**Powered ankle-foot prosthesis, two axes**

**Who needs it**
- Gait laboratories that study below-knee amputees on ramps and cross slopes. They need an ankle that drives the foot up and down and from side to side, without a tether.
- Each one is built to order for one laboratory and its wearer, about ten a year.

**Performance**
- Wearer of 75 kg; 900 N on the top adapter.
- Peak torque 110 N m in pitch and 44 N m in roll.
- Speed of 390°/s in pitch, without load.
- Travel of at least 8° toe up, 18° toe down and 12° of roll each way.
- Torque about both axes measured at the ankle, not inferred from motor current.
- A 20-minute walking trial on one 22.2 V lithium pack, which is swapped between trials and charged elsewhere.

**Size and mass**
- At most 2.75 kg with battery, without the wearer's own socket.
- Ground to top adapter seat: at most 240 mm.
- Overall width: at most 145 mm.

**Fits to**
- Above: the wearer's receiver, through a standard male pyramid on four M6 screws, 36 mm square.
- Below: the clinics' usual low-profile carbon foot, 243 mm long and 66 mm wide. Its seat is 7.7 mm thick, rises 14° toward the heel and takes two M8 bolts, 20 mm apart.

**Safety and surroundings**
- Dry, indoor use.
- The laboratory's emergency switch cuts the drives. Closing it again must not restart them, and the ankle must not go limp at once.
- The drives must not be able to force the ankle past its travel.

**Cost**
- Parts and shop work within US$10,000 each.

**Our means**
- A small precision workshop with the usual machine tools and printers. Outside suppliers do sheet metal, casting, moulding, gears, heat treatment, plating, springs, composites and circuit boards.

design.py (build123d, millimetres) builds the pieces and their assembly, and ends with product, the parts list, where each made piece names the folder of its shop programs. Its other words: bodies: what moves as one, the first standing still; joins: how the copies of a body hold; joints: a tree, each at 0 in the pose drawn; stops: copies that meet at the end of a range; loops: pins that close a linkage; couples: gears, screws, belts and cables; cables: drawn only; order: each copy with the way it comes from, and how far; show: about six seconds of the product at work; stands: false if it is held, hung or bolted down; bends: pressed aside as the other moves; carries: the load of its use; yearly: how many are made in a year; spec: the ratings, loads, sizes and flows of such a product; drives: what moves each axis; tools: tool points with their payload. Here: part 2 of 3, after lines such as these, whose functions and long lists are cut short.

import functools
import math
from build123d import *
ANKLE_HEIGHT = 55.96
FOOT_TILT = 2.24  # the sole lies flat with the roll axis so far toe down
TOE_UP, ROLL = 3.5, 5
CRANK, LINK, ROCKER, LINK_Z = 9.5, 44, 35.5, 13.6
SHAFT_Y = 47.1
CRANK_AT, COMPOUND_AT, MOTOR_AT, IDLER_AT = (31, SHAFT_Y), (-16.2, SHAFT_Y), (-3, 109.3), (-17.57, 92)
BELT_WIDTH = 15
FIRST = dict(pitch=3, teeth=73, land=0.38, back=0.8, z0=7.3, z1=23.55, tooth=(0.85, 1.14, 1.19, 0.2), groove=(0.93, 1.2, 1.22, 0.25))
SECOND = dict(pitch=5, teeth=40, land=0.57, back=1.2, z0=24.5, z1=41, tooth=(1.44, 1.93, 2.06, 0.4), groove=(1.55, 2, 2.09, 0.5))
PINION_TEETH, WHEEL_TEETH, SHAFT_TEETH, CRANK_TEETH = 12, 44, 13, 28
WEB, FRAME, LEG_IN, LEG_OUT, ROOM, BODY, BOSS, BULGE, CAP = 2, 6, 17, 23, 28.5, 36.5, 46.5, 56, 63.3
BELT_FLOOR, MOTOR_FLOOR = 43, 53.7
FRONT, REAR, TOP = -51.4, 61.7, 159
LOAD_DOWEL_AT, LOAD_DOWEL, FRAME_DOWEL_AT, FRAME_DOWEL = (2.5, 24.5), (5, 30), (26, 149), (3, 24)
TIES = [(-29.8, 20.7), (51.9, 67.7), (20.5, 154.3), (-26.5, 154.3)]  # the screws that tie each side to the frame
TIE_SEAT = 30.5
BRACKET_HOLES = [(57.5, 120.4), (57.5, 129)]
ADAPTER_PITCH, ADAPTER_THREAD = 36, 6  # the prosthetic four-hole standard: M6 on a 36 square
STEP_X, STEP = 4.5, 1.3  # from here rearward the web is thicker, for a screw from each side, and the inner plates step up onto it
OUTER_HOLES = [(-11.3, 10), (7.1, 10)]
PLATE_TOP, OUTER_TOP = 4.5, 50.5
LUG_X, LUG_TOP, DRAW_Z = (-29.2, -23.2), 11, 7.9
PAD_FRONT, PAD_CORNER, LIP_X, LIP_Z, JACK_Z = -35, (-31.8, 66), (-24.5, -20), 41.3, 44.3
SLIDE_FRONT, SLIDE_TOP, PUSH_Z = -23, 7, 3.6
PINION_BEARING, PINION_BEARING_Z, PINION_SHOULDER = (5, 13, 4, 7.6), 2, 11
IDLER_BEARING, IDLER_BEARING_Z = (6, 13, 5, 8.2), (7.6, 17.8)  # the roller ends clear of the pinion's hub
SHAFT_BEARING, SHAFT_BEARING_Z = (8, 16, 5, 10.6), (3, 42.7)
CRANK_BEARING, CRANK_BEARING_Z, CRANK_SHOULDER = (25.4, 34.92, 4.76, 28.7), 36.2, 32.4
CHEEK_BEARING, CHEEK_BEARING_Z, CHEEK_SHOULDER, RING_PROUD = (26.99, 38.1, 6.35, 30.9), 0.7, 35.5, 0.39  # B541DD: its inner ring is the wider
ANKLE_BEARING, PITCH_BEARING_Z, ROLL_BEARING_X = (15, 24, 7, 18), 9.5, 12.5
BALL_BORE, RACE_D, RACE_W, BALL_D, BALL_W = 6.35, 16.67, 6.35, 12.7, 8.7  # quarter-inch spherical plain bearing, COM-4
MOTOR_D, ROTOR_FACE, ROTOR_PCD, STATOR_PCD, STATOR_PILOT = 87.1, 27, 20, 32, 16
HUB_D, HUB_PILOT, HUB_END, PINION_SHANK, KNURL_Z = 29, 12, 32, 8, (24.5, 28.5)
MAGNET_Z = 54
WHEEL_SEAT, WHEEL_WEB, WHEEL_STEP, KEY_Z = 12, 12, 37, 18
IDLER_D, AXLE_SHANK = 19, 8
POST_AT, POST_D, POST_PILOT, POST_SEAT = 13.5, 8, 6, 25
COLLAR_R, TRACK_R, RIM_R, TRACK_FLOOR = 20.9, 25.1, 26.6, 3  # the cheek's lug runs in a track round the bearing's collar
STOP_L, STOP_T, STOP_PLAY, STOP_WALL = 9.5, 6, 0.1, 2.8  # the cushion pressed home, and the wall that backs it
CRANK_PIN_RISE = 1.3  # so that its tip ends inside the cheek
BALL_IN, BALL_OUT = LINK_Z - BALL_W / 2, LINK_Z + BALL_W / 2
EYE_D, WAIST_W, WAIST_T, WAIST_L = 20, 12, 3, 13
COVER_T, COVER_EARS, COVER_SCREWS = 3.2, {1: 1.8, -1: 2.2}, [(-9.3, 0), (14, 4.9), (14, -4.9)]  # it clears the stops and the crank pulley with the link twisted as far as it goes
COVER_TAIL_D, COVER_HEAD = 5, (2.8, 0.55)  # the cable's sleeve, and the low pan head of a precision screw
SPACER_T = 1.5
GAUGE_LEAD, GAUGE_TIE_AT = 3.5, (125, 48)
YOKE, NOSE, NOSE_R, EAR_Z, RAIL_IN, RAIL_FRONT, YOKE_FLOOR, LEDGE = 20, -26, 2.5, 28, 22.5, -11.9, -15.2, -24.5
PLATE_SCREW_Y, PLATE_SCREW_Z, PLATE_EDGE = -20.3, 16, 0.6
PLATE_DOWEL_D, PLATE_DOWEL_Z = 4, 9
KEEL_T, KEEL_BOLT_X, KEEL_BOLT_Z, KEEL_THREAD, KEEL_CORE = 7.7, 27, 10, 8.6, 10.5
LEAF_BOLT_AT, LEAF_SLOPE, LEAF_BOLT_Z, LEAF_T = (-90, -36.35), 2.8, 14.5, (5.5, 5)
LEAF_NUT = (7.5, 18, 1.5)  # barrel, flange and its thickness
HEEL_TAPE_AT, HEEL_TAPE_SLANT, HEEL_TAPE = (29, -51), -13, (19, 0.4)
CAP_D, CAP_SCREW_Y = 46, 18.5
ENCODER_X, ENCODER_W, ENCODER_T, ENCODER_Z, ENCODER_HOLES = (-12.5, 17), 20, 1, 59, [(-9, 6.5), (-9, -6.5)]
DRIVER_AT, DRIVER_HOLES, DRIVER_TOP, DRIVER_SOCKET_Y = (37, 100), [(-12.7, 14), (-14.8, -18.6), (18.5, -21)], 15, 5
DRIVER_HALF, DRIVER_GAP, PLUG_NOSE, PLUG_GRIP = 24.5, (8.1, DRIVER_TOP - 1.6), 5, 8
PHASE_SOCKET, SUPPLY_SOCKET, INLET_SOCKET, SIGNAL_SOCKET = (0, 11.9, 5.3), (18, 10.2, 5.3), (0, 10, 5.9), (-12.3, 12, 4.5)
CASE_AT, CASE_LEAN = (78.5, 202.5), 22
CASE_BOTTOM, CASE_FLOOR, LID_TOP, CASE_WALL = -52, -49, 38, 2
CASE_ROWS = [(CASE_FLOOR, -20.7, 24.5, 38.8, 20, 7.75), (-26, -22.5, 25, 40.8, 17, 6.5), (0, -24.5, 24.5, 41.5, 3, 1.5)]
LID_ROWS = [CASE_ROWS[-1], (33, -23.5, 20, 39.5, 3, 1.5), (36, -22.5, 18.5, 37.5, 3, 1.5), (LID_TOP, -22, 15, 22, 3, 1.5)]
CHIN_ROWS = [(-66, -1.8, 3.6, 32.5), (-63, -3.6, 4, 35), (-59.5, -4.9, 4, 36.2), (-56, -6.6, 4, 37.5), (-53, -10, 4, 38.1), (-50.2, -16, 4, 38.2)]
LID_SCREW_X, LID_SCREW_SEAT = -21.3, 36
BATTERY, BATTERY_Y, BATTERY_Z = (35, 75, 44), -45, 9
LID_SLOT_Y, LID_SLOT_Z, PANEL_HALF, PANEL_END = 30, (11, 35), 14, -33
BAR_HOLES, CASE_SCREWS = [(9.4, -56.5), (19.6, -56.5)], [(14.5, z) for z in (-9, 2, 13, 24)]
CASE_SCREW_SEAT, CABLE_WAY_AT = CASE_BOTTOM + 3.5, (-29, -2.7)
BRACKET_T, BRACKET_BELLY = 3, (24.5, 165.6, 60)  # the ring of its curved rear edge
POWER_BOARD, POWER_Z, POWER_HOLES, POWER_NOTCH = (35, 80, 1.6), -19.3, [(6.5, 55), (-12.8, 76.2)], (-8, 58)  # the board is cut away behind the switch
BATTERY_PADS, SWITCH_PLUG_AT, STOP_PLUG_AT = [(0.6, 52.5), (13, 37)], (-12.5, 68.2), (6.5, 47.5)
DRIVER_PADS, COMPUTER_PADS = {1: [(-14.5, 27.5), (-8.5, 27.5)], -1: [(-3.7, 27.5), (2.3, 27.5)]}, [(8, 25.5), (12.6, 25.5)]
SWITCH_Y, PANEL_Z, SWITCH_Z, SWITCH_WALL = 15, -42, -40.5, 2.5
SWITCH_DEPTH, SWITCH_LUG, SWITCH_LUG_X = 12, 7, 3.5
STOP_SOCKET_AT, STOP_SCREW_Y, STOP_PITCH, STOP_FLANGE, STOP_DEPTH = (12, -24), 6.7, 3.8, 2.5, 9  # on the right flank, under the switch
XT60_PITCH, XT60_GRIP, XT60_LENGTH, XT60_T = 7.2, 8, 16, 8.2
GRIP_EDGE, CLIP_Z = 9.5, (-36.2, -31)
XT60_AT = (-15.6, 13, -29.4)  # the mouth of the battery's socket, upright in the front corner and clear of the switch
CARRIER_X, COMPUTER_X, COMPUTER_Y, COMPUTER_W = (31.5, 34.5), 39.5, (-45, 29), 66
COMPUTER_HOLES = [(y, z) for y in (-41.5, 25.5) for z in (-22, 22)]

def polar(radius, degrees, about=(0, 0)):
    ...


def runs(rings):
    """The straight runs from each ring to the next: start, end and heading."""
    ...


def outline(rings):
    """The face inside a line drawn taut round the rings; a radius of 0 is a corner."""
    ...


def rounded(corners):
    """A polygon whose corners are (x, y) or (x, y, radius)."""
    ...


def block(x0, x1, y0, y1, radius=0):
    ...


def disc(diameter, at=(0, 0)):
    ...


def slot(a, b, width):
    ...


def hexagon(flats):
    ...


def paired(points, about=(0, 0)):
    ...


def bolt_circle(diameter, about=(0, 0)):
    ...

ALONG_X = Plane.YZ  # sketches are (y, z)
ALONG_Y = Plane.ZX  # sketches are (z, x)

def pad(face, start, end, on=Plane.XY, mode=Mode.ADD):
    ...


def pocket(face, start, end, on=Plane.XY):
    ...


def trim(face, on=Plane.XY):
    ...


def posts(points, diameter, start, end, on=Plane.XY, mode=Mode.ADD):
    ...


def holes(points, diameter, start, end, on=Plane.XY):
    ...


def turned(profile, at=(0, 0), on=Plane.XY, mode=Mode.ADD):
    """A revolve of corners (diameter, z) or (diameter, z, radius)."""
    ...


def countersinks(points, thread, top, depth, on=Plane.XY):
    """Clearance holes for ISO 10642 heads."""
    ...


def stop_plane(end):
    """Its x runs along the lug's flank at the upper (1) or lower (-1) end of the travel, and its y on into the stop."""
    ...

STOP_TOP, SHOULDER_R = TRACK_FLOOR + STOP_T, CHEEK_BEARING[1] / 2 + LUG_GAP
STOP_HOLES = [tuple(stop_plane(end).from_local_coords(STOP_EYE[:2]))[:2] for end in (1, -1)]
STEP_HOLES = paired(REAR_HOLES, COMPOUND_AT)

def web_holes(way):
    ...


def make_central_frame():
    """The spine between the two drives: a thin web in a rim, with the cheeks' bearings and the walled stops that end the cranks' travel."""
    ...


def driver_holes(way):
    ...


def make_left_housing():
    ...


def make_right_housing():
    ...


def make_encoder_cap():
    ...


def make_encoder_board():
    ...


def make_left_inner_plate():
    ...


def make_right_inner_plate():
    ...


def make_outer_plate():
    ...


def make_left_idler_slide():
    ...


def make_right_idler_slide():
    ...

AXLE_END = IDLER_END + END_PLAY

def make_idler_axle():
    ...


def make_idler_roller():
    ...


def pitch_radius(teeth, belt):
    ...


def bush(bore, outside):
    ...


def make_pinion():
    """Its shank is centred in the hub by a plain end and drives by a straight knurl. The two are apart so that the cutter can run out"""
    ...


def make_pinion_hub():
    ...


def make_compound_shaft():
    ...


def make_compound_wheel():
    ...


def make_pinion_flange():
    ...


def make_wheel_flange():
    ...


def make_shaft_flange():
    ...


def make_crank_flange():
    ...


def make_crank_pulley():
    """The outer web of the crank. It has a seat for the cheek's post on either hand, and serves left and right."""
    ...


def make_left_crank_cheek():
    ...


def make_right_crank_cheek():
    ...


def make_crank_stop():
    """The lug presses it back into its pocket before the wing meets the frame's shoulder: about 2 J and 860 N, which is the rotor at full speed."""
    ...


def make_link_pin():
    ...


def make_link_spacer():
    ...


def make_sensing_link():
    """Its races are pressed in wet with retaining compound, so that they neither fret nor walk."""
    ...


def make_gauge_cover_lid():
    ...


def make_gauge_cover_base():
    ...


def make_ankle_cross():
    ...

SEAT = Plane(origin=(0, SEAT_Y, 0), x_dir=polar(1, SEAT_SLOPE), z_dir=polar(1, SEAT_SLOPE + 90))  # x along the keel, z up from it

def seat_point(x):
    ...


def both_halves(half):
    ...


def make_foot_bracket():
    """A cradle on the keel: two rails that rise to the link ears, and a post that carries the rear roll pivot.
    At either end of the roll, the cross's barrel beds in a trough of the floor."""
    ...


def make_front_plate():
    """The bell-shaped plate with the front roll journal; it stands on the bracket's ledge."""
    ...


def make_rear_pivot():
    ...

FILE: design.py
# ---------------------------------------------------------------- battery case

ON_SHANK = Pos(*CASE_AT) * Rot(0, 0, -CASE_LEAN)


def case_section(row, inset=0):
    height, front, rear, half, along, across = row
    front, rear, half = front + inset, rear - inset, half - inset
    flank = [(half - across, front, 1.5), (half, front + along, 1.5), (half, rear, 7 - inset)]
    return ALONG_Y.offset(height) * rounded([(0, front - 1.5, 60), *flank, *[(-z, x, r) for z, x, r in flank[::-1]]])


def case_body(rows, inset=0):
    return Solid.make_loft([case_section(row, inset).outer_wire() for row in rows], ruled=True)


def case_bottom():
    """The rounded edge under the case."""
    radius, shape = CASE_FLOOR - CASE_BOTTOM, CASE_ROWS[0][1:]
    quarter = [polar(radius, angle, (radius, CASE_FLOOR)) for angle in (180, 205, 230, 255, 270)]
    return Solid.make_loft([case_section((y, *shape), inset).outer_wire() for inset, y in quarter])


def case_chin():
    """The flanks and the bottom flow down into it, in front of the bar."""
    return Solid.make_loft([(ALONG_Y.offset(y) * both_halves([(half + 0.45 * front, front, 2), (half, 1, 2), (half, rear, 2)])).outer_wire() for y, front, rear, half in CHIN_ROWS])


def make_battery_case():
    deep, _, wide = BATTERY
    wall_z = BATTERY_Z - wide / 2 - 0.3
    board_holes = [(-x, CASE_FLOOR + y) for x, y in POWER_HOLES]
    x, y = STOP_SOCKET_AT
    with BuildPart() as case:
        add([case_body(CASE_ROWS), case_bottom(), case_chin()])
        pad(rounded([(PANEL_END, PANEL_Z + 5), (PANEL_END, PANEL_Z + 3), (PANEL_END + 10, PANEL_Z, 20), (0, PANEL_Z), (0, PANEL_Z + 5)]), -PANEL_HALF, PANEL_HALF, ALONG_X)  # the switch panel runs on down the flank
        pad(block(x - 3.6, x + 3.6, y - 10, y + 10, 1), PANEL_Z, PANEL_Z + 4)
        add(case_body(CASE_ROWS, CASE_WALL), mode=Mode.SUBTRACT)
        rim = case_section(CASE_ROWS[-1], CASE_WALL + 1.4)
        extrude(case_section(CASE_ROWS[-1], 1) - rim, amount=2, dir=(0, -1, 0))
        extrude(case_section(CASE_ROWS[-1], CASE_WALL + 0.5) - rim, amount=2, dir=(0, 1, 0))  # lip for the lid
        pocket(Pos(*CABLE_WAY_AT) * block(-3.8, 3.8, -5.8, 5.8, 1), CHIN_ROWS[0][0], CASE_FLOOR + 1, ALONG_Y)  # cable way
        pocket(block(-70, CASE_BOTTOM - 0.5, CABLE_WAY_AT[0] - 4, CABLE_WAY_AT[0] + 6, 1.5), -16, 8, ALONG_X)

        # inside: a partition carries the power board, and ribs hold the battery
        pad(rounded([(-20, CASE_FLOOR), (23, CASE_FLOOR), (23, -2), (17, -2), (17, 30), (-17, 30), (-17, -2), (-23.5, -2)]), wall_z - 2, wall_z)
        pocket(block(-22, -8, CASE_FLOOR + POWER_NOTCH[1], LID_TOP), wall_z - 2.1, wall_z + 0.1)  # for the battery's leads, and for fingers round its plug
        posts(board_holes, 5, POWER_Z, wall_z - 1)
        holes(board_holes, 1.75, POWER_Z, wall_z - 0.8)
        for z in (POWER_Z + 0.2, POWER_Z - POWER_BOARD[2] - 1.4):
            pad(block(-4, 4, CASE_FLOOR, CASE_FLOOR + 1.5), z, z + 1.2)
        pad(block(-2, 10, CASE_FLOOR, -10), BATTERY_Z + wide / 2 + 0.3, BATTERY_Z + wide / 2 + 2.3)
        pad(block(3, 5, CASE_FLOOR, -10), BATTERY_Z + wide / 2 + 2, 38)
        pad(block(-19, 23.5, CASE_FLOOR - 1, BATTERY_Y), wall_z, BATTERY_Z + wide / 2 + 0.3)
        for z in (BATTERY_Z - 15, BATTERY_Z + 15):
            pad(block(deep / 2 + 0.3, 23.5, CASE_FLOOR, -2), z - 1, z + 1)
            pad(rounded([(-20.5, CASE_FLOOR), (-deep / 2 - 0.3, CASE_FLOOR), (-deep / 2 - 0.3, -2), (-23.5, -2)]), z - 1, z + 1)
        pad(rounded([(-23, -20), (-deep / 2 - 0.3, -12), (-deep / 2 - 0.3, 0), (-25, 0)]), -4, 4)
        holes([(0, LID_SCREW_X)], 8.4, 0, 3, ALONG_Y)
        holes([(0, LID_SCREW_X)], 4, -8, 0, ALONG_Y)
        holes([(z, x) for x, z in CASE_SCREWS], 3.6, CASE_BOTTOM, CASE_SCREW_SEAT, ALONG_Y)
        holes([(z, x) for x, z in CASE_SCREWS], 6.4, CASE_SCREW_SEAT, BATTERY_Y, ALONG_Y)
        # The battery's socket stands on a ledge between two cheeks, which snap into its grips
        clip, half, barb = Pos(XT60_AT[0], XT60_AT[1] - XT60_LENGTH), XT60_T / 2 + 0.1, GRIP_EDGE + 0.1
        pad(clip * block(-half - 3.3, half + 1.5, -2, 0), -38.8, -35.2)
        pad(clip * block(-half - 3.3, -half, -2, 3), -38.8, CLIP_Z[1])
        pad(clip * block(half, half + 1.5, -2, 1.5), -40, CLIP_Z[1])
        cheek = [(0, 0), (1.4, 0), (1.4, barb + 3), (0.4, barb + 3), (-0.6, barb + 1), (-0.6, barb), (0, barb)]
        for way in (1, -1):
            pad(clip * rounded([(way * (half + across), up) for across, up in cheek]), *CLIP_Z)
        posts(paired([(0, STOP_SCREW_Y)], STOP_SOCKET_AT), 5.5, PANEL_Z + 1, PANEL_Z + 5.5)
        pocket(block(x - 3, x + 3, y - 4.3, y + 4.3), PANEL_Z, PANEL_Z + 6)  # stop socket
        holes(paired([(0, STOP_SCREW_Y)], STOP_SOCKET_AT), 1.75, PANEL_Z, PANEL_Z + 6)
    return case.part


def make_battery_lid():
    with BuildPart() as lid:
        add(case_body(LID_ROWS))
        pad(outline([(-PANEL_HALF, 0, 0), (PANEL_HALF, 0, 0), (0, SWITCH_Y, 13)]), PANEL_Z, PANEL_Z + 3.5)  # switch panel
        add(case_body(LID_ROWS[:2], CASE_WALL), mode=Mode.SUBTRACT)
        posts([(0, LID_SCREW_X)], 6.6, 0, LID_SCREW_SEAT, ALONG_Y)
        holes([(0, LID_SCREW_X)], 3.6, 0, LID_SCREW_SEAT, ALONG_Y)
        pocket(slot((0, LID_SCREW_X), (0, LID_SCREW_X - 6), 6.2), LID_SCREW_SEAT, LID_TOP, ALONG_Y)
        pocket(block(LID_SLOT_Y - 1.5, LID_SLOT_Y + 1.5, *LID_SLOT_Z, 1.4), 12, 25, ALONG_X)  # vent
        pocket(block(LID_TOP - 3.5, LID_TOP + 2, LID_SLOT_Z[0], 42, 1), -26, -21.5, ALONG_X)  # notch in the front edge
        # The hook under the rear rim slopes both ways, so that a pull frees it
        pad(rounded([(19.5, -6.5), (20.6, -6.5), (22, -3.7), (22, -3.2), (20.8, -1.6), (20.8, 9), (21.8, 9), (20.5, 22), (19.5, 22)]), BATTERY_Z - 8, BATTERY_Z + 8)
        posts([(0, SWITCH_Y)], 20, PANEL_Z + 1, SWITCH_Z + SWITCH_WALL)
        pocket(outline([(-11, 6, 0.5), (11, 6, 0.5), (0, SWITCH_Y, 11)]), PANEL_Z, SWITCH_Z)  # arched recess
        holes([(0, SWITCH_Y)], 15.3, PANEL_Z, PANEL_Z + 6)
    return lid.part


def make_carrier():
    """The bar between the brackets, on which the case stands, and the plate behind it that carries the computer."""
    (x0, x1), (y0, y1) = CARRIER_X, COMPUTER_Y
    with BuildPart() as carrier:
        pad(rounded([(4.5, CASE_BOTTOM), (4.5, -61, 3), (24, -61, 4), (x1, -51, 4), (x1, y0), (x0, y0), (x0, -50, 2), (28, CASE_BOTTOM, 2)]), -BODY, BODY)
        pad(block(y0 - 4, y1 + 1, -COMPUTER_W / 2, COMPUTER_W / 2, 3), x0, x1, ALONG_X)
        for z in (-25, 3):
            pocket(block(y0 + 10, y1 - 10, z, z + 22, 4), x0, x1, ALONG_X)
        posts(COMPUTER_HOLES, 7, x1, COMPUTER_X, ALONG_X)
        holes(COMPUTER_HOLES, 3.5, COMPUTER_X - 6, COMPUTER_X, ALONG_X)
        holes([(z, x) for x, z in CASE_SCREWS], 4, CASE_BOTTOM - 9.5, CASE_BOTTOM, ALONG_Y)
        for way in (1, -1):
            holes(BAR_HOLES, 4, way * (BODY - 9.5), way * BODY)
    return carrier.part


def bar_holes():
    return [tuple((ON_SHANK * Pos(*at)).position)[:2] for at in BAR_HOLES]


def make_battery_bracket():
    """It swings on the lower screw, and the upper one locks the lean in its curved slot."""
    pivot, reach = BRACKET_HOLES[0], BRACKET_HOLES[1][1] - BRACKET_HOLES[0][1]
    with BuildPart() as bracket:
        pad(outline([(*pivot, 4.5), BRACKET_BELLY, (*bar_holes()[1], 4.5), (*bar_holes()[0], 4.5), (*polar(reach, 120, pivot), 4.7)]), 0, BRACKET_T)
        holes([pivot, *bar_holes()], 3.4, 0, BRACKET_T)
        with BuildSketch():
            SlotArc(Edge.make_three_point_arc(*[polar(reach, angle, pivot) for angle in (90, 105, 120)]), 3.4)
        extrude(amount=BRACKET_T, mode=Mode.SUBTRACT)
    return bracket.part


def make_power_board():
    wide, long, thick = POWER_BOARD
    with BuildPart() as board:
        pad(block(-wide / 2, wide / 2, 0, long), 0, thick)
        pocket(block(POWER_NOTCH[0], wide, POWER_NOTCH[1], long), 0, thick)
        holes(POWER_HOLES, 2.4, 0, thick)
        holes(BATTERY_PADS, 3, 0, thick)
        holes([at for pair in DRIVER_PADS.values() for at in pair], 2.15, 0, thick)
    return board.part


FOAM = (30, 40, 4)  # the lid squeezes it by a quarter


def make_battery_pad():
    with BuildPart() as foam:
        pad(block(-FOAM[0] / 2, FOAM[0] / 2, -FOAM[1] / 2, FOAM[1] / 2, 2), 0, FOAM[2])
    return foam.part


# ---------------------------------------------------------------- standard parts

KEYS = {2: 1.5, 2.5: 2, 3: 2.5}


def screw(thread, length, head, socket, top):
    tip = 0.1 * thread
    with BuildPart() as body:
        turned([(0, -length), (thread - 2 * tip, -length), (thread, tip - length), *head, (0, top)])
        pocket(hexagon(socket), top - 0.45 * thread, top)
    return body.part


def make_cap_screw(thread, length):
    head = {2: 3.8, 3: 5.5}[thread]
    return screw(thread, length, [(thread, 0), (head, 0), (head, thread, 0.3)], KEYS[thread], thread)


def make_button_screw(thread, length):
    head, high = 1.9 * thread, 0.55 * thread
    return screw(thread, length, [(thread, 0), (head, 0), (head, 0.25), (0.75 * head, high, 1.5)], KEYS[thread] - 0.5, high)


def make_pan_screw(thread, length):
    head, high = thread + 2, 0.8 * thread
    return screw(thread, length, [(thread, 0), (head, 0), (head, high, 0.9)], 1.5, high)


def make_cover_screw(thread, length):
    head, high = COVER_HEAD
    return screw(thread, length, [(thread, 0), (head, 0), (head, high, 0.3)], thread / 2, high)


def make_sunk_screw(thread, length):
    return screw(thread, length, [(thread, -0.62 * thread), (2.24 * thread, 0)], 0.65 * thread, 0)


def make_set_screw(thread, length):
    return screw(thread, length, [(thread, 0)], thread / 2, 0)


def make_hex_bolt(thread, length):
    flats, high = {6: (10, 4), 8: (13, 5.3)}[thread]
    with BuildPart() as bolt:
        turned([(0, -length), (thread - 1.2, -length), (thread, 0.6 - length), (thread, 0), (1.2 * flats, 0), (1.2 * flats, high - 0.9), (0.95 * flats, high), (0, high)])
        trim(hexagon(flats))
    return bolt.part


def make_ring(bore, outside, length):
    return bush(bore, [(outside, 0), (outside, length)])


def make_insert(thread, length):
    return bush(thread, [(thread + 1, -length), (thread + 1, 0)])


def make_dowel(diameter, length):
    return bush(0, [(diameter - 0.4, 0), (diameter, 0.2), (diameter, length - 0.2), (diameter - 0.4, length)])


def make_key():
    with BuildPart() as key:
        pad(slot((0, -3), (0, 3), 4), 0, 4, ALONG_X)
    return key.part


def make_inner_ring(size, proud=0):
    bore, _, width, ring = size
    return bush(bore, [(ring, -proud), (ring, width + proud)])


def make_outer_ring(size):
    _, outside, width, ring = size
    lip = (ring + outside) / 2
    with BuildPart() as outer:
        turned([(ring + 0.1, 0.3), (lip, 0.3), (lip, 0), (outside, 0, 0.2), (outside, width, 0.2), (lip, width), (lip, width - 0.3), (ring + 0.1, width - 0.3)])
    return outer.part


def make_link_ball():
    with BuildPart() as ball:
        Sphere(BALL_D / 2)
        pad(disc(RACE_D) - disc(BALL_BORE), -BALL_W / 2, BALL_W / 2, mode=Mode.INTERSECT)
    return ball.part


def make_link_race():
    with BuildPart() as race:
        Cylinder(RACE_D / 2, RACE_W)
        Sphere(BALL_D / 2 + 0.02, mode=Mode.SUBTRACT)
    return race.part


def make_strain_gauge():
    with BuildPart() as gauge:
        pad(block(-3.5, 3.5, -4.2, 4.2), 0, 0.2)
    return gauge.part


# ---------------------------------------------------------------- belts

FIRST_RINGS = [(*COMPOUND_AT, pitch_radius(WHEEL_TEETH, FIRST)), (*MOTOR_AT, pitch_radius(PINION_TEETH, FIRST)), (*IDLER_AT, -IDLER_D / 2 - FIRST["back"])]
SECOND_RINGS = [(*CRANK_AT, pitch_radius(CRANK_TEETH, SECOND)), (*COMPOUND_AT, pitch_radius(SHAFT_TEETH, SECOND))]


def first_tooth(rings, belt, turn):
    """How far along its first run the belt has a tooth, with the large pulley at that angle."""
    return rings[0][2] * math.radians(turn + 90 - runs(rings)[0][2]) % belt["pitch"]


def meshed(rings, belt, turn):
    """The angle of the small pulley, with the large one at that angle."""
    start, end, heading = runs(rings)[0]
    return heading - 90 + math.degrees((first_tooth(rings, belt, turn) - math.dist(start, end)) / rings[1][2])


def make_belt(rings, belt, turn):
    line, (radius, high, root, edge) = outline(rings).outer_wire(), belt["tooth"]
    lead = line.param_at_point(runs(rings)[0][0]) * line.length + first_tooth(rings, belt, turn)
    inside = []
    for k in range(belt["teeth"]):
        for along, depth, r in ((-root, edge, edge), (0, high - radius, -radius), (root, edge, edge)):
            at = ((lead + along) / line.length + k / belt["teeth"]) % 1
            centre = line @ at + Vector(0, 0, 1).cross(line % at) * (belt["land"] + depth)
            inside.append((centre.X, centre.Y, r))
    middle = (belt["z0"] + belt["z1"]) / 2
    with BuildPart() as band:
        pad(Face(outline([(x, y, r + belt["back"]) for x, y, r in rings]).outer_wire(), [outline(inside).outer_wire()]), middle - BELT_WIDTH / 2, middle + BELT_WIDTH / 2)
    return band.part


# ---------------------------------------------------------------- bought units

def make_motor_base():
    with BuildPart() as base:
        turned([(15.1, 32.5), (28, 32.5), (28, 48.5), (40, 48.5), (40, 50.4), (82, 50.4), (82, 51.4), (78, 52.4), (STATOR_PILOT - 0.05, 52.4),
                (STATOR_PILOT - 0.05, MOTOR_FLOOR + 1), (9, MOTOR_FLOOR + 1), (9, 51), (15.1, 51)])
        holes([polar(29.5, 45 * k + 22.5) for k in range(8)], 15, 50, 53)
        posts(bolt_circle(STATOR_PCD), 7.6, 52, MOTOR_FLOOR)
        holes(bolt_circle(STATOR_PCD), 3, 48.5, MOTOR_FLOOR)
    return base.part


def make_motor_windings():
    with BuildPart() as stator:
        pad(disc(56) - disc(28), 37, 45)
        extrude([Rot(0, 0, 10 * k) * ALONG_X.offset(27).location * block(-2.1, 2.1, 34, 48, 2) for k in range(36)], amount=12.6)
    return stator.part


def make_motor_rotor():
    with BuildPart() as rotor:
        turned([(HUB_PILOT, ROTOR_FACE), (MOTOR_D - 8, ROTOR_FACE), (MOTOR_D, ROTOR_FACE + 4), (MOTOR_D, 49.5), (80.5, 49.5), (80.5, ROTOR_FACE + 4), (76, ROTOR_FACE + 2.5),
                (30, ROTOR_FACE + 2.5), (30, HUB_END), (15, HUB_END), (15, 51), (8, 51), (8, MAGNET_Z), (0, MAGNET_Z), (0, HUB_END + 0.5), (HUB_PILOT, HUB_END + 0.5)])
        for k in range(6):
            pocket(Rot(0, 0, 60 * k) * outline([(22, 0, 4), (31.5, -11, 3), (27, 0, 10), (31.5, 11, 3)]), ROTOR_FACE, ROTOR_FACE + 3)
        holes(bolt_circle(ROTOR_PCD), 3, ROTOR_FACE, HUB_END)
    return rotor.part


def make_driver_boards():
    half = DRIVER_HALF
    with BuildPart() as boards:
        pad(rounded([(-half, -half, 1), (half, -half, 1), (half, half, 1), (-half, half, 1), (-22.5, 0, 60)]), DRIVER_GAP[0] - 1.6, DRIVER_GAP[0])
        pad(rounded([(-18, -half, 1), (half, -half, 1), (half, half, 1), (-18, half, 1), (-14, 0, 40)]), DRIVER_GAP[1], DRIVER_TOP)
        posts(DRIVER_HOLES, 4, WEB, DRIVER_TOP - 1)
        holes(DRIVER_HOLES, 2.2, WEB, DRIVER_TOP)
    return boards.part


def keyed_section(socket, inset=0):
    """Its two bevels let the plug in one way round only."""
    wide, high = socket[1] / 2 - inset, socket[2] / 2 - inset
    return rounded([(-wide, -high), (wide - 1.2, -high), (wide, 1.2 - high), (wide, high - 1.2), (wide - 1.2, high), (-wide, high)])


def make_lead_plug(socket):
    with BuildPart() as plug:
        pad(keyed_section(socket, 0.58), -PLUG_NOSE, 0, ALONG_X)
        pad(keyed_section(socket), 0, PLUG_GRIP, ALONG_X)
    return plug.part


def make_driver_parts():
    with BuildPart() as parts:
        pad(block(-8, 12, -10, 10, 0.5), DRIVER_TOP, DRIVER_TOP + 1.5)
        for way in (1, -1):
            pad(block(19, 24, way * DRIVER_SOCKET_Y - 4, way * DRIVER_SOCKET_Y + 4), DRIVER_TOP, DRIVER_TOP + 5)  # serial bus and bridge
            pad(block(-10, 2, way * 20 - 3, way * 20 + 3), DRIVER_TOP, DRIVER_TOP + 6)
        posts([(7.5, 20), (16, 20), (7.5, -20), (17, -13.5)], 8, DRIVER_TOP, DRIVER_TOP + 9)
        for socket in (PHASE_SOCKET, SUPPLY_SOCKET):
            y, wide, _ = socket
            pad(block(DRIVER_HALF - 12, DRIVER_HALF, y - wide / 2, y + wide / 2), *DRIVER_GAP)
            pocket(Pos(y, sum(DRIVER_GAP) / 2) * keyed_section(socket, 0.6), DRIVER_HALF - PLUG_NOSE - 0.3, DRIVER_HALF, ALONG_X)
    return parts.part


PYRAMID_BASE, PYRAMID_NECK, PYRAMID_TOP = TOP + 4.6, TOP + 11.2, TOP + 22
GRIP_Y, GRIP_R, RECEIVER_Y = TOP + 17, 8.42, (TOP + 11.8, TOP + 23)

def make_pyramid_adapter():
    """The standard prosthetic male pyramid, on its four-hole base."""
    with BuildPart() as adapter:
        pad(block(-25.4, 25.4, -25.4, 25.4, 7.4), TOP, PYRAMID_BASE, ALONG_Y)
        turned([(0, PYRAMID_BASE), (38.5, PYRAMID_BASE), (32, PYRAMID_BASE + 4, 20), (23.5, PYRAMID_NECK), (0, PYRAMID_NECK)], on=ALONG_Y)
        loft([ALONG_Y.offset(y) * block(-half, half, -half, half, 1.5) for y, half in ((PYRAMID_NECK, 6.8), (PYRAMID_TOP, 8.7))])
        corners = bolt_circle(ADAPTER_PITCH * math.sqrt(2))
        holes(corners, 13.6, PYRAMID_BASE, PYRAMID_NECK, ALONG_Y)
        countersinks(corners, ADAPTER_THREAD, PYRAMID_BASE, 5, ALONG_Y)
    return adapter.part


def leaf_point(x, below=0):
    """On the straight stretch where the two leaves are bolted together."""
    return x, LEAF_BOLT_AT[1] + (x - LEAF_BOLT_AT[0]) * math.tan(math.radians(LEAF_SLOPE)) - below / math.cos(math.radians(LEAF_SLOPE))


def under_seat(x):
    return tuple(SEAT.from_local_coords((x, 0, -KEEL_T)))[:2]


TOE_UNDERSIDE = [(*leaf_point(-129, LEAF_T[0]), 165), (-183, -28.6)]
HEEL_UNDERSIDE = [(64.4, -52.8), (41.6, -54.6, 75), (*leaf_point(-2.5, sum(LEAF_T)), 105), leaf_point(-102, sum(LEAF_T))]
HEEL_TOP = [leaf_point(-102, LEAF_T[0]), (*leaf_point(-2, LEAF_T[0]), 110), (42, -49.5, 70), (64, -47.8)]
SOLE_UNDERSIDE = [(-185, -37), (-131, -52.9, 185), (-3, -46.7, 100), (41.3, -58.7, 79), (64.7, -56.8)]
TOE_PLAN = [(0, -181), (30, -176, 22), (33, -125, 300)]
HEEL_PLAN = [(33, -38, 150), (27.5, 20, 150), (27.5, 62, 20)]


def make_keel():
    with BuildPart() as keel:
        pad(rounded([seat_point(51.2), (*leaf_point(-50.14), 160), (*leaf_point(-128), 170), (-182, -24.5), *TOE_UNDERSIDE[::-1],
                     (*leaf_point(-46, LEAF_T[0]), 160), (*under_seat(8), 400), under_seat(52.8)]), -35, 35)
        trim(rounded([*TOE_PLAN, (33, -38, 60), (27, 5, 60), (27, 50, 8), (0, 54, 60), (-27, 50, 8), (-27, 5, 60), (-33, -38, 60), *[(-z, x, r) for z, x, r in TOE_PLAN[:0:-1]]]), ALONG_Y)
        pocket(block(-0.5, 0.5, -190, -45), -70, 0, ALONG_Y)
        holes(paired([(KEEL_BOLT_X, KEEL_BOLT_Z)]), 8.4, -KEEL_T - 1, 1, SEAT)
        holes(paired([(0, LEAF_BOLT_Z)]), 6.4, -LEAF_T[0] - 1, 1, LEAF)
    return keel.part


LEAF = Plane(origin=LEAF_BOLT_AT, x_dir=polar(1, LEAF_SLOPE), z_dir=polar(1, LEAF_SLOPE + 90))


def sole_plan():
    half = TOE_PLAN[1:] + HEEL_PLAN
    return rounded([TOE_PLAN[0], *half, *[(-z, x, r) for z, x, r in half[::-1]]])


def make_heel_leaf():
    with BuildPart() as leaf:
        pad(rounded(HEEL_TOP + HEEL_UNDERSIDE), -35, 35)
        trim(sole_plan(), ALONG_Y)
        pocket(block(-0.5, 0.5, -20, 70), -70, 0, ALONG_Y)
        holes(paired([(0, LEAF_BOLT_Z)]), LEAF_NUT[0], -sum(LEAF_T) - 1, 0, LEAF)
    return leaf.part


def make_leaf_nut():
    """A steel T-nut, which the foot's maker bonds in under the heel leaf."""
    (barrel, flange, thick), under, top = LEAF_NUT, -sum(LEAF_T), -LEAF_T[0] - 0.2
    return bush(6, [(flange, under - thick), (flange, under), (barrel, under), (barrel, top)])


def make_sole():
    with BuildPart() as sole:
        pad(rounded([*HEEL_UNDERSIDE, leaf_point(-102, LEAF_T[0]), *TOE_UNDERSIDE, *SOLE_UNDERSIDE]), -35, 35)
        trim(sole_plan(), ALONG_Y)
        for x, y in [(-158, -45), (-140, -49.6), (-118, -52), (-92, -51), (-66, -49.8), (16, -51.8), (30, -55.6)]:  # tread
            pocket(rounded([(x - 3, y - 2), (x + 3, y - 2), (x + 1, y + 2), (x - 1, y + 2)]), -35, 35)
        holes(paired([(0, LEAF_BOLT_Z)]), LEAF_NUT[1] + 0.5, -sum(LEAF_T) - LEAF_NUT[2], -LEAF_T[0], LEAF)
    return sole.part


def make_heel_tape():
    """Two turns round the heel leaf and the sole."""
    (wide, thick), flank = HEEL_TAPE, rounded([HEEL_TOP[0], SOLE_UNDERSIDE[1][:2], *SOLE_UNDERSIDE[2:], *HEEL_TOP[:0:-1]])
    with BuildPart() as heel:
        pad(flank, -35, 35)
        trim(sole_plan(), ALONG_Y)
    with BuildPart() as tape:
        pad(Pos(*HEEL_TAPE_AT) * Rot(0, 0, HEEL_TAPE_SLANT) * block(-wide / 2, wide / 2, -10, 10), -35, 35)
        trim(Face(flank.outer_wire().offset_2d(thick)))
        trim(Face(sole_plan().outer_wire().offset_2d(thick)), ALONG_Y)
        add(heel.part, mode=Mode.SUBTRACT)
    return tape.part


def make_battery():
    deep, high, wide = BATTERY
    with BuildPart() as pack:
        pad(block(-wide / 2, wide / 2, -deep / 2, deep / 2, 3), 0, high, ALONG_Y)
    return pack.part


def make_power_switch():
    barb = SWITCH_WALL + 0.2
    with BuildPart() as switch:
        turned([(0, -2.8), (11, -2.8, 0.5), (11, -1.8), (18, -1.8, 1), (18, 0), (15, 0), (15, barb), (16.2, barb), (15, barb + 3), (15, SWITCH_DEPTH), (0, SWITCH_DEPTH)])
        for x in (SWITCH_LUG_X, -SWITCH_LUG_X):
            pad(block(x - 0.4, x + 0.4, -2.4, 2.4), SWITCH_DEPTH, SWITCH_DEPTH + SWITCH_LUG)
        holes([(0, SWITCH_DEPTH + SWITCH_LUG - 2)], 1.5, -5, 5, ALONG_X)
    return switch.part


STOP_POLES = paired([(0, STOP_PITCH / 2)])


def make_stop_socket():
    with BuildPart() as socket:
        pad(block(-2.8, 2.8, -9.2, 9.2, 1), -STOP_FLANGE, 0)
        pad(block(-2.8, 2.8, -4.1, 4.1), 0, STOP_DEPTH - 3)
        holes(paired([(0, STOP_SCREW_Y)]), 2.5, -STOP_FLANGE, 0)
        for at in STOP_POLES:
            pocket(Pos(*at) * block(-1.5, 1.5, -1.5, 1.5), -STOP_FLANGE, 4)
        posts(STOP_POLES, 0.8, -1, STOP_DEPTH)
    return socket.part


def make_shorting_plug():
    """Its contacts lie deep in square plastic sleeves, which fit nothing but the stop socket."""
    with BuildPart() as plug:
        pad(block(-2.5, 2.5, -4, 4, 0.5), -STOP_FLANGE - 7, -STOP_FLANGE)
        for at in STOP_POLES:
            pad(Pos(*at) * block(-1.52, 1.52, -1.52, 1.52), -STOP_FLANGE, 3.5)
        holes(STOP_POLES, 0.8, -2, 3.5)
    return plug.part


def xt60_section(inset=0):
    """Its two bevels key the plug."""
    half, low, high = 7.75 - inset, inset - XT60_T / 2, XT60_T / 2 - inset
    return rounded([(-half, low), (half - 2.4, low), (half, low + 2.4), (half, high - 2.4), (half - 2.4, high), (-half, high)])


def make_battery_socket():
    with BuildPart() as socket:
        pad(xt60_section(), -XT60_LENGTH, 0, ALONG_X)
        pocket(xt60_section(0.8), -7.5, 0, ALONG_X)
        for way in (1, -1):
            pocket(block(GRIP_EDGE - XT60_LENGTH, -2, -7, 4.5), way * (XT60_T / 2 - 0.5), way * XT60_T)  # grip
    return socket.part


def make_battery_plug():
    with BuildPart() as plug:
        pad(xt60_section(0.78), -7, 0, ALONG_X)
        pad(xt60_section(), 0, XT60_GRIP, ALONG_X)
    return plug.part


def make_cable_tie(wide, thick):
    """Drawn round a bundle of that size, with its tail cut off."""
    with BuildPart() as tie:
        pad(block(-wide / 2 - 1, wide / 2 + 1, -thick / 2 - 1, thick / 2 + 1, 2.5), 0, 2.5)
        pad(block(-wide / 2 - 3.6, -wide / 2, -2.5, 2.5, 0.5), 0, 4.7)
        pocket(block(-wide / 2, wide / 2, -thick / 2, thick / 2, 1.5), 0, 4.7)
    return tie.part


BOARD_FACE = COMPUTER_X + 1.6
USB_X, USB_Y, USB_Z = 50.5, {1: -3, -1: 13}, 34
FAN_AT = (-16, -5)


def make_computer_board():
    with BuildPart() as board:
        pad(block(*COMPUTER_Y, -COMPUTER_W / 2, COMPUTER_W / 2, 3), COMPUTER_X, BOARD_FACE, ALONG_X)
        holes(COMPUTER_HOLES, 2.7, COMPUTER_X, BOARD_FACE, ALONG_X)
    return board.part


def make_computer_sockets():
    with BuildPart() as sockets:
        pad(block(6, 22, 16, USB_Z), BOARD_FACE, 54.6, ALONG_X)  # network
        pocket(block(44, 52.5, 8.2, 19.8), 22, USB_Z)
        pad(block(-40, -28, 26, USB_Z), BOARD_FACE, 47, ALONG_X)  # display
        pocket(block(42.2, 46, -39, -29), 28, USB_Z)
        for socket in (INLET_SOCKET, SIGNAL_SOCKET):
            z, wide, high = socket
            pad(block(COMPUTER_Y[0], COMPUTER_Y[0] + 7, z - wide / 2, z + wide / 2), BOARD_FACE, BOARD_FACE + high, ALONG_X)
            pocket(Pos(z, BOARD_FACE + high / 2) * keyed_section(socket, 0.6), COMPUTER_Y[0], COMPUTER_Y[0] + PLUG_NOSE + 0.3, ALONG_Y)
        for z, wide in ((2, 7), (-12, 12)):  # spare headers along the top
            pad(block(22, 27, z - wide / 2, z + wide / 2), BOARD_FACE, 46, ALONG_X)
            pocket(block(22.8, 26.2, z - wide / 2 + 0.8, z + wide / 2 - 0.8), 42.5, 46, ALONG_X)
        pad(block(-36, -25, 21, COMPUTER_W / 2), COMPUTER_X - 2, COMPUTER_X, ALONG_X)  # memory card
        for way, y in USB_Y.items():
            pad(block(BOARD_FACE, 55, y - 7, y + 7), way * 17, way * USB_Z)
            pocket(block(USB_X - 2.25, USB_X + 2.25, y - 6, y + 6), way * (USB_Z - 10), way * USB_Z)  # USB A
    return sockets.part


def make_computer_fan():
    y, z = FAN_AT
    with BuildPart() as fan:
        pad(block(y - 20, y + 20, z - 20, z + 20, 3), BOARD_FACE, 55, ALONG_X)
        pocket(disc(38, FAN_AT) - disc(20, FAN_AT), 45, 55, ALONG_X)
        for k in range(11):
            pad(slot(polar(9.5, k * 360 / 11, FAN_AT), polar(17.5, k * 360 / 11 + 22, FAN_AT), 1.4), 47, 54, ALONG_X)
        pad(block(-24, -15, 27, 33), BOARD_FACE, 47.5, ALONG_X)
        pad(block(-36, 2.5, -32, -27), BOARD_FACE, 49.5, ALONG_X)  # two-row header
        holes([(-34.5 + 2.54 * k, -29.5 + way * 1.27) for k in range(15) for way in (1, -1)], 1.2, 45, 49.5, ALONG_X)
    return fan.part


PLUG_REACH, PLUG_DROP = 11, 29


def make_usb_plug():
    with BuildPart() as plug:
        pad(block(-2.27, 2.27, -6, 6), -9, 0)
        pad(block(-4, 4, -6.5, 6.5, 3.5), 0, PLUG_REACH - 2)
        ribs = [(d, -20 - 3 * k - drop) for k in range(3) for d, drop in ((5, 0), (5, 1), (6.6 - 0.3 * k, 1), (6.6 - 0.3 * k, 3))]
        turned([(0, 7), (9, 7, 4), (9, -20), *ribs, (0, -PLUG_DROP)], (PLUG_REACH, 0), ALONG_Y)
    return plug.part


# ---------------------------------------------------------------- the wearer's socket

SOCKET_WAY = 38.5  # the socket's sections wander rearward and to the left
TAPE_ROWS = [(RECEIVER_Y[1], 0, 33), (197, 3, 33.5), (212, 7, 31), (227, 8, 29.5), (242, 6, 36), (257, 4.5, 45.5), (272, 4, 52), (287, 5, 55.5), (302, 5.5, 57.5),
             (317, 6, 58), (332, 6.5, 57.5), (347, 7, 57), (362, 7, 57)]
SOCKET_ROWS = [(244, 6, 26), (268, 4, 46.5), (300, 5.5, 54), (335, 6.5, 54.5), (365, 7, 55), (398, 7, 60), (430, 13.5, 68), (465, 15, 70), (500, 14, 68), (540, 14, 65)]


def limb(rows, grow=0):
    return Solid.make_loft([(ALONG_Y.offset(y) * Pos(*polar(off, 90 - SOCKET_WAY)) * Rot(0, 0, 40 if grow else 0) * disc(2 * (r + grow))).outer_wire() for y, off, r in rows])


def make_socket_receiver():
    with BuildPart() as receiver:
        pad(block(-27, 27, -27, 27, 9), *RECEIVER_Y, ALONG_Y)
        pad(disc(33), PYRAMID_NECK, RECEIVER_Y[0], ALONG_Y)
        pocket(block(-9.5, 9.5, -9.5, 9.5, 2), PYRAMID_NECK, RECEIVER_Y[1], ALONG_Y)
        holes([(GRIP_Y, 0)], 8, -30, 30, ALONG_X)
        holes([(0, GRIP_Y)], 8, -30, 30)
    return receiver.part


def make_casting_tape():
    with BuildPart() as tape:
        add(limb(TAPE_ROWS))
        pocket(rounded([(-80, 362), (90, 330), (90, 380), (-80, 380)]), -90, 90, Plane.XY.rotated((0, -SOCKET_WAY, 0)))
        add(limb(SOCKET_ROWS, 0.1), mode=Mode.SUBTRACT)
    return tape.part


def make_socket():
    with BuildPart() as socket:
        add(limb(SOCKET_ROWS))
        add(limb([(249, 6, 30), *SOCKET_ROWS[1:]], -4), mode=Mode.SUBTRACT)
        pocket(rounded([(-90, 463), (-56, 463, 8), (-32, 514, 28), (30, 514, 50), (64, 472, 30), (60, 420, 10), (110, 420), (110, 560), (-90, 560)]), -100, 100)  # brim
    return socket.part


# ---------------------------------------------------------------- places

FOOT = Pos(0, 0, ANKLE_HEIGHT) * Plane.XZ.location * Rot(0, 0, FOOT_TILT)
CROSS = FOOT * Rot(-ROLL, 0, 0)
SHANK = CROSS * Rot(0, 0, TOE_UP)
CASE = SHANK * ON_SHANK
ADAPTER = SHANK * Pos(MOTOR_AT[0], 0, 0)
LEFT, RIGHT = SIDES = 1, -1
FORWARD, REARWARD, UPWARD, OVER = Rot(0, -90, 0), Rot(0, 90, 0), Rot(-90, 0, 0), Rot(180, 0, 0)


def side(way, at=(0, 0), z=0, turn=0, on=SHANK):
    """A place on the left or the right, with its z axis outward."""
    return on * Pos(*at) * Rot(0, 0, turn) * Rot(0 if way == LEFT else 180, 0, 0) * Pos(0, 0, z)


def sides(points, z=0, on=SHANK):
    return [side(way, at, z, on=on) for way in SIDES for at in (points(way) if callable(points) else points)]


def rocker_pin(way):
    return (SHANK.inverse() * FOOT * Pos(ROCKER, 0, way * LINK_Z)).position


def crank_turn(way):
    reach = rocker_pin(way) - Vector(*CRANK_AT, way * LINK_Z)
    spread = math.acos((reach.length ** 2 + CRANK ** 2 - LINK ** 2) / (2 * CRANK * math.hypot(reach.X, reach.Y)))
    return math.degrees(math.atan2(reach.Y, reach.X) + spread)


def compound_turn(way):
    return meshed(SECOND_RINGS, SECOND, crank_turn(way))


def link_fold(way):
    """The angle from the crank to its link: 0 at the upper toggle, 180 at the lower."""
    along = Vector(*polar(CRANK, crank_turn(way), CRANK_AT)) - rocker_pin(way)
    return math.degrees(math.atan2(along.Y, along.X)) - crank_turn(way)


def link_place(way):
    upper, lower = Vector(*polar(CRANK, crank_turn(way), CRANK_AT), way * LINK_Z), rocker_pin(way)
    across = (upper - lower).cross(Vector(0, 0, 1))
    return SHANK * Plane((upper + lower) / 2, across, across.cross(upper - lower) * way).location


def cushion_place(way, end):
    return SHANK * stop_plane(end).offset(way * end * (TRACK_FLOOR + STOP_T / 2) - STOP_T / 2).location


def plug_place(way, socket):
    return side(way, DRIVER_AT) * Pos(DRIVER_HALF, socket[0], sum(DRIVER_GAP) / 2)


def computer_plug_place(socket):
    z, _, high = socket
    return CASE * Plane((BOARD_FACE + high / 2, COMPUTER_Y[0], z), (0, -1, 0), (-1, 0, 0)).location


CRANKS = [side(way, CRANK_AT, turn=crank_turn(way)) for way in SIDES]
COMPOUNDS = [side(way, COMPOUND_AT, turn=compound_turn(way)) for way in SIDES]
ROTORS = [side(way, MOTOR_AT, turn=meshed(FIRST_RINGS, FIRST, compound_turn(way))) for way in SIDES]
LINKS = [link_place(way) for way in SIDES]
EYES = [place * Pos(0, end * way * LINK / 2) for way, place in zip(SIDES, LINKS) for end in (1, -1)]
PINS = [place for way, crank in zip(SIDES, CRANKS) for place in (crank * Pos(CRANK, 0), side(way, (ROCKER, 0), on=FOOT))]
ANKLE_BEARINGS = [*sides([(0, 0)], PITCH_BEARING_Z), *[FOOT * way * Pos(0, 0, ROLL_BEARING_X) for way in (FORWARD, REARWARD)]]
INNER_SCREWS = [side(way, at, z) for way in SIDES for points, z in ((web_holes(way), PLATE_TOP), (STEP_HOLES, PLATE_TOP + STEP)) for at in points]
DRAW_SCREWS = [SHANK * Pos(FRONT, SHAFT_Y, way * DRAW_Z) * FORWARD for way in SIDES]
KEEL_BOLTS = [FOOT * SEAT.location * Pos(*at, -KEEL_T) * OVER for at in paired([(KEEL_BOLT_X, KEEL_BOLT_Z)])]
LEAF_BOLTS = [FOOT * LEAF.location * Pos(*at) for at in paired([(0, LEAF_BOLT_Z)])]
POWER_PLACE = CASE * Pos(0, CASE_FLOOR, POWER_Z) * Rot(0, 180, 0)
XT60_PLACE = CASE * Plane(XT60_AT, (0, 1, 0), (1, 0, 0)).location
STOP_PLACE = CASE * Pos(*STOP_SOCKET_AT, PANEL_Z)
WASHER = 0.5


def bearings(at, heights):
    return [side(way, at, z) for way in SIDES for z in heights]


def put(piece, places):
    return [place * piece for place in places]


if __name__ == "__main__":
    assembly = Compound(children=[
        FOOT * make_keel(),  # Keel-1
        FOOT * make_heel_leaf(),  # Heel leaf-1
        FOOT * make_sole(),  # Sole-1
        FOOT * make_heel_tape(),  # Heel tape-1
        *put(make_leaf_nut(), LEAF_BOLTS),  # Leaf nut
        *put(make_ring(6.4, 18, 1.6), LEAF_BOLTS),  # Leaf washer
        *put(make_hex_bolt(6, 12), [place * Pos(0, 0, 1.6) for place in LEAF_BOLTS]),  # Leaf bolt
        *put(make_ring(8.4, 16, 1.6), KEEL_BOLTS),  # Keel washer
        *put(make_hex_bolt(8, 16), [place * Pos(0, 0, 1.6) for place in KEEL_BOLTS]),  # Keel bolt
        FOOT * make_foot_bracket(),  # Foot bracket-1
        FOOT * make_front_plate(),  # Front plate-1
        *put(make_dowel(PLATE_DOWEL_D, 10), [FOOT * Pos(-YOKE - 4, PLATE_SCREW_Y, way * PLATE_DOWEL_Z) * REARWARD for way in SIDES]),  # Plate dowel
        *put(make_button_screw(3, 12), [FOOT * Pos(NOSE, PLATE_SCREW_Y, way * PLATE_SCREW_Z) * FORWARD for way in SIDES]),  # Plate screw
        FOOT * REARWARD * make_rear_pivot(),  # Rear pivot-1
        CROSS * make_ankle_cross(),  # Ankle cross-1
        *put(make_outer_ring(ANKLE_BEARING), ANKLE_BEARINGS),  # Ankle bearing outer
        *put(make_inner_ring(ANKLE_BEARING), ANKLE_BEARINGS),  # Ankle bearing inner
        SHANK * make_central_frame(),  # Central frame-1
        SHANK * make_left_housing(),  # Left housing-1
        SHANK * make_right_housing(),  # Right housing-1
        side(LEFT, LOAD_DOWEL_AT, -LOAD_DOWEL[1] / 2) * make_dowel(*LOAD_DOWEL),  # Load dowel-1
        side(LEFT, FRAME_DOWEL_AT, -FRAME_DOWEL[1] / 2) * make_dowel(*FRAME_DOWEL),  # Frame dowel-1
        *put(make_cap_screw(3, 30), sides(TIES, TIE_SEAT)),  # Tie screw
        *put(make_sensing_link(), LINKS),  # Sensing link
        *put(make_link_race(), EYES),  # Link race
        *put(make_link_ball(), [place * Pos(0, 0, LINK_Z) for place in PINS]),  # Link ball
        *put(make_link_pin(), [place * Pos(0, 0, rise) for place, rise in zip(PINS, (CRANK_PIN_RISE, 0) * 2)]),  # Link pin
        *put(make_link_spacer(), [place * Pos(0, 0, z + 0.01) for place in PINS[1::2] for z in (BALL_IN - SPACER_T, BALL_OUT)]),  # Link spacer
        *put(make_strain_gauge(), [side(way, z=WAIST_T / 2, on=place) for place in LINKS for way in SIDES]),  # Strain gauge
        *put(make_gauge_cover_lid(), LINKS),  # Gauge cover lid
        *put(make_gauge_cover_base(), LINKS),  # Gauge cover base
        *put(make_cover_screw(1.6, 4), [place * Pos(*at, COVER_EARS[1]) for place in LINKS for at in COVER_SCREWS]),  # Cover screw
        *put(make_crank_pulley(), CRANKS),  # Crank pulley
        *put(make_crank_flange(), CRANKS),  # Crank flange
        CRANKS[0] * make_left_crank_cheek(),  # Left crank cheek-1
        CRANKS[1] * make_right_crank_cheek(),  # Right crank cheek-1
        *put(make_cap_screw(3, 12), [place * Pos(0, way * POST_AT, POST_SEAT) for way, place in zip(SIDES, CRANKS)]),  # Post screw
        *put(make_outer_ring(CRANK_BEARING), sides([CRANK_AT], CRANK_BEARING_Z)),  # Crank bearing outer
        *put(make_inner_ring(CRANK_BEARING), sides([CRANK_AT], CRANK_BEARING_Z)),  # Crank bearing inner
        *put(make_outer_ring(CHEEK_BEARING), sides([CRANK_AT], CHEEK_BEARING_Z)),  # Cheek bearing outer
        *put(make_inner_ring(CHEEK_BEARING, RING_PROUD), sides([CRANK_AT], CHEEK_BEARING_Z)),  # Cheek bearing inner
        *put(make_crank_stop(), [cushion_place(way, end) for way in SIDES for end in (1, -1)]),  # Crank stop
        *put(make_pan_screw(2, 8), sides(STOP_HOLES, STOP_TOP)),  # Stop screw
        side(LEFT) * make_belt(SECOND_RINGS, SECOND, crank_turn(LEFT)),  # Left second belt-1
        side(LEFT, z=-SECOND["z0"] - SECOND["z1"]) * make_belt(SECOND_RINGS, SECOND, crank_turn(RIGHT)),  # Right second belt-1
        *put(make_compound_shaft(), COMPOUNDS),  # Compound shaft
        *put(make_compound_wheel(), COMPOUNDS),  # Compound wheel
        *put(make_key(), [place * Pos(WHEEL_SEAT / 2 - 2.5, 0, KEY_Z) for place in COMPOUNDS]),  # Wheel key
        *put(make_wheel_flange(), COMPOUNDS),  # Wheel flange
        *put(make_shaft_flange(), COMPOUNDS),  # Shaft flange
        *put(make_outer_ring(SHAFT_BEARING), bearings(COMPOUND_AT, SHAFT_BEARING_Z)),  # Shaft bearing outer
        *put(make_inner_ring(SHAFT_BEARING), bearings(COMPOUND_AT, SHAFT_BEARING_Z)),  # Shaft bearing inner
        side(LEFT, COMPOUND_AT) * make_left_inner_plate(),  # Left inner plate-1
        side(RIGHT, COMPOUND_AT) * make_right_inner_plate(),  # Right inner plate-1
        *put(make_outer_plate(), sides([COMPOUND_AT])),  # Outer plate
        *put(make_ring(3.2, 7, WASHER), INNER_SCREWS),  # Inner washer
        *put(make_button_screw(3, 6), [place * Pos(0, 0, WASHER) for place in INNER_SCREWS]),  # Inner screw
        *put(make_ring(3.2, 7, WASHER), sides(paired(OUTER_HOLES, COMPOUND_AT), OUTER_TOP)),  # Outer washer
        *put(make_cap_screw(3, 8), sides(paired(OUTER_HOLES, COMPOUND_AT), OUTER_TOP + WASHER)),  # Outer screw
        *put(make_ring(3.2, 7, WASHER), DRAW_SCREWS),  # Draw washer
        *put(make_button_screw(3, 12), [place * Pos(0, 0, WASHER) for place in DRAW_SCREWS]),  # Draw screw
        *put(make_set_screw(3, 16), [SHANK * Pos(PAD_FRONT - 16, SHAFT_Y, way * JACK_Z) * FORWARD for way in SIDES]),  # Jack screw
        side(LEFT) * make_belt(FIRST_RINGS, FIRST, compound_turn(LEFT)),  # Left first belt-1
        side(LEFT, z=-FIRST["z0"] - FIRST["z1"]) * make_belt(FIRST_RINGS, FIRST, compound_turn(RIGHT)),  # Right first belt-1
        side(LEFT, IDLER_AT) * make_left_idler_slide(),  # Left idler slide-1
        side(RIGHT, IDLER_AT) * make_right_idler_slide(),  # Right idler slide-1
        *put(make_idler_axle(), sides([IDLER_AT])),  # Idler axle
        *put(make_idler_roller(), sides([IDLER_AT])),  # Idler roller
        *put(make_outer_ring(IDLER_BEARING), bearings(IDLER_AT, IDLER_BEARING_Z)),  # Idler bearing outer
        *put(make_inner_ring(IDLER_BEARING), bearings(IDLER_AT, IDLER_BEARING_Z)),  # Idler bearing inner
        *put(make_ring(3.2, 7, WASHER), sides([IDLER_AT], AXLE_END)),  # Idler washer
        *put(make_button_screw(3, 6), sides([IDLER_AT], AXLE_END + WASHER)),  # Idler screw
        *put(make_set_screw(3, 20), [SHANK * Pos(IDLER_AT[0] + SLIDE_FRONT - 20, IDLER_AT[1], way * PUSH_Z) * FORWARD for way in SIDES]),  # Push screw
        *put(make_motor_base(), sides([MOTOR_AT])),  # Motor base
        *put(make_motor_windings(), sides([MOTOR_AT])),  # Motor stator
        *put(make_motor_rotor(), ROTORS),  # Motor rotor
        *put(make_button_screw(3, 6), sides(bolt_circle(STATOR_PCD, MOTOR_AT), BULGE)),  # Stator screw
        *put(make_pinion_hub(), ROTORS),  # Pinion hub
        *put(make_pinion(), ROTORS),  # Pinion
        *put(make_pinion_flange(), ROTORS),  # Pinion flange
        *put(make_sunk_screw(3, 8), [place * Pos(*at, FIRST["z1"] + 0.1) * OVER for place in ROTORS for at in bolt_circle(ROTOR_PCD)]),  # Hub screw
        *put(make_outer_ring(PINION_BEARING), sides([MOTOR_AT], PINION_BEARING_Z)),  # Pinion bearing outer
        *put(make_inner_ring(PINION_BEARING), sides([MOTOR_AT], PINION_BEARING_Z)),  # Pinion bearing inner
        *put(make_dowel(6, 2.5), [place * Pos(0, 0, MAGNET_Z) for place in ROTORS]),  # Encoder magnet
        *put(make_ring(2.2, 4, ENCODER_Z - BULGE), sides(paired(ENCODER_HOLES[:1], MOTOR_AT), BULGE)),  # Board spacer
        *put(make_encoder_board(), [place * OVER for place in sides([MOTOR_AT], ENCODER_Z + ENCODER_T)]),  # Encoder board
        *put(make_pan_screw(2, 6), sides(paired(ENCODER_HOLES[:1], MOTOR_AT), ENCODER_Z + ENCODER_T)),  # Board screw
        *put(make_encoder_cap(), sides([MOTOR_AT])),  # Encoder cap
        *put(make_sunk_screw(2, 10), sides(paired([(0, CAP_SCREW_Y)], MOTOR_AT), CAP)),  # Cap screw
        *put(make_driver_boards(), sides([DRIVER_AT])),  # Driver boards
        *put(make_driver_parts(), sides([DRIVER_AT])),  # Driver parts
        *put(make_cap_screw(2, 16), sides(driver_holes, DRIVER_TOP)),  # Driver screw
        *put(make_lead_plug(PHASE_SOCKET), [plug_place(way, PHASE_SOCKET) for way in SIDES]),  # Phase plug
        *put(make_lead_plug(SUPPLY_SOCKET), [plug_place(way, SUPPLY_SOCKET) for way in SIDES]),  # Supply plug
        ADAPTER * make_pyramid_adapter(),  # Pyramid adapter-1
        *put(make_sunk_screw(ADAPTER_THREAD, 12), [ADAPTER * Pos(x, PYRAMID_BASE, z) * UPWARD for x, z in bolt_circle(ADAPTER_PITCH * math.sqrt(2))]),  # Adapter screw
        *put(make_battery_bracket(), [side(LEFT, z=z) for z in (BODY, -BODY - BRACKET_T)]),  # Battery bracket
        *put(make_ring(3.2, 7, WASHER), sides(BRACKET_HOLES, BODY + BRACKET_T)),  # Bracket washer
        *put(make_cap_screw(3, 10), sides(BRACKET_HOLES, BODY + BRACKET_T + WASHER)),  # Bracket screw
        CASE * make_carrier(),  # Carrier-1
        *put(make_insert(3, 8), sides(BAR_HOLES, BODY, CASE) + [CASE * Pos(x, CASE_BOTTOM, z) * UPWARD for x, z in CASE_SCREWS]),  # Bar insert
        *put(make_button_screw(3, 10), sides(BAR_HOLES, BODY + BRACKET_T, CASE)),  # Bar screw
        CASE * make_battery_case(),  # Battery case-1
        *put(make_button_screw(3, 10), [CASE * Pos(x, CASE_SCREW_SEAT, z) * UPWARD for x, z in CASE_SCREWS]),  # Case screw
        CASE * Pos(0, BATTERY_Y, BATTERY_Z) * make_battery(),  # Battery-1
        CASE * Pos(0, LID_ROWS[1][0] - FOAM[2], BATTERY_Z) * UPWARD * make_battery_pad(),  # Battery pad-1
        CASE * make_battery_lid(),  # Battery lid-1
        CASE * Pos(LID_SCREW_X, 0) * UPWARD * make_insert(3, 5),  # Lid insert-1
        CASE * Pos(LID_SCREW_X, LID_SCREW_SEAT) * UPWARD * make_cap_screw(3, 40),  # Lid screw-1
        POWER_PLACE * make_power_board(),  # Power board-1
        *put(make_pan_screw(2.2, 6.5), [POWER_PLACE * Pos(*at, POWER_BOARD[2]) for at in POWER_HOLES]),  # Partition screw
        XT60_PLACE * make_battery_socket(),  # Battery socket-1
        XT60_PLACE * make_battery_plug(),  # Battery plug-1

        CASE * Pos(CABLE_WAY_AT[1], CASE_FLOOR, CABLE_WAY_AT[0]) * UPWARD * make_cable_tie(11.4, 6.8),  # Lead tie-1
        SHANK * Pos(*GAUGE_TIE_AT) * UPWARD * Rot(0, 0, -90) * make_cable_tie(2 * GAUGE_LEAD + 0.6, GAUGE_LEAD + 0.1),  # Gauge tie-1
        CASE * Pos(0, SWITCH_Y, SWITCH_Z) * make_power_switch(),  # Power switch-1
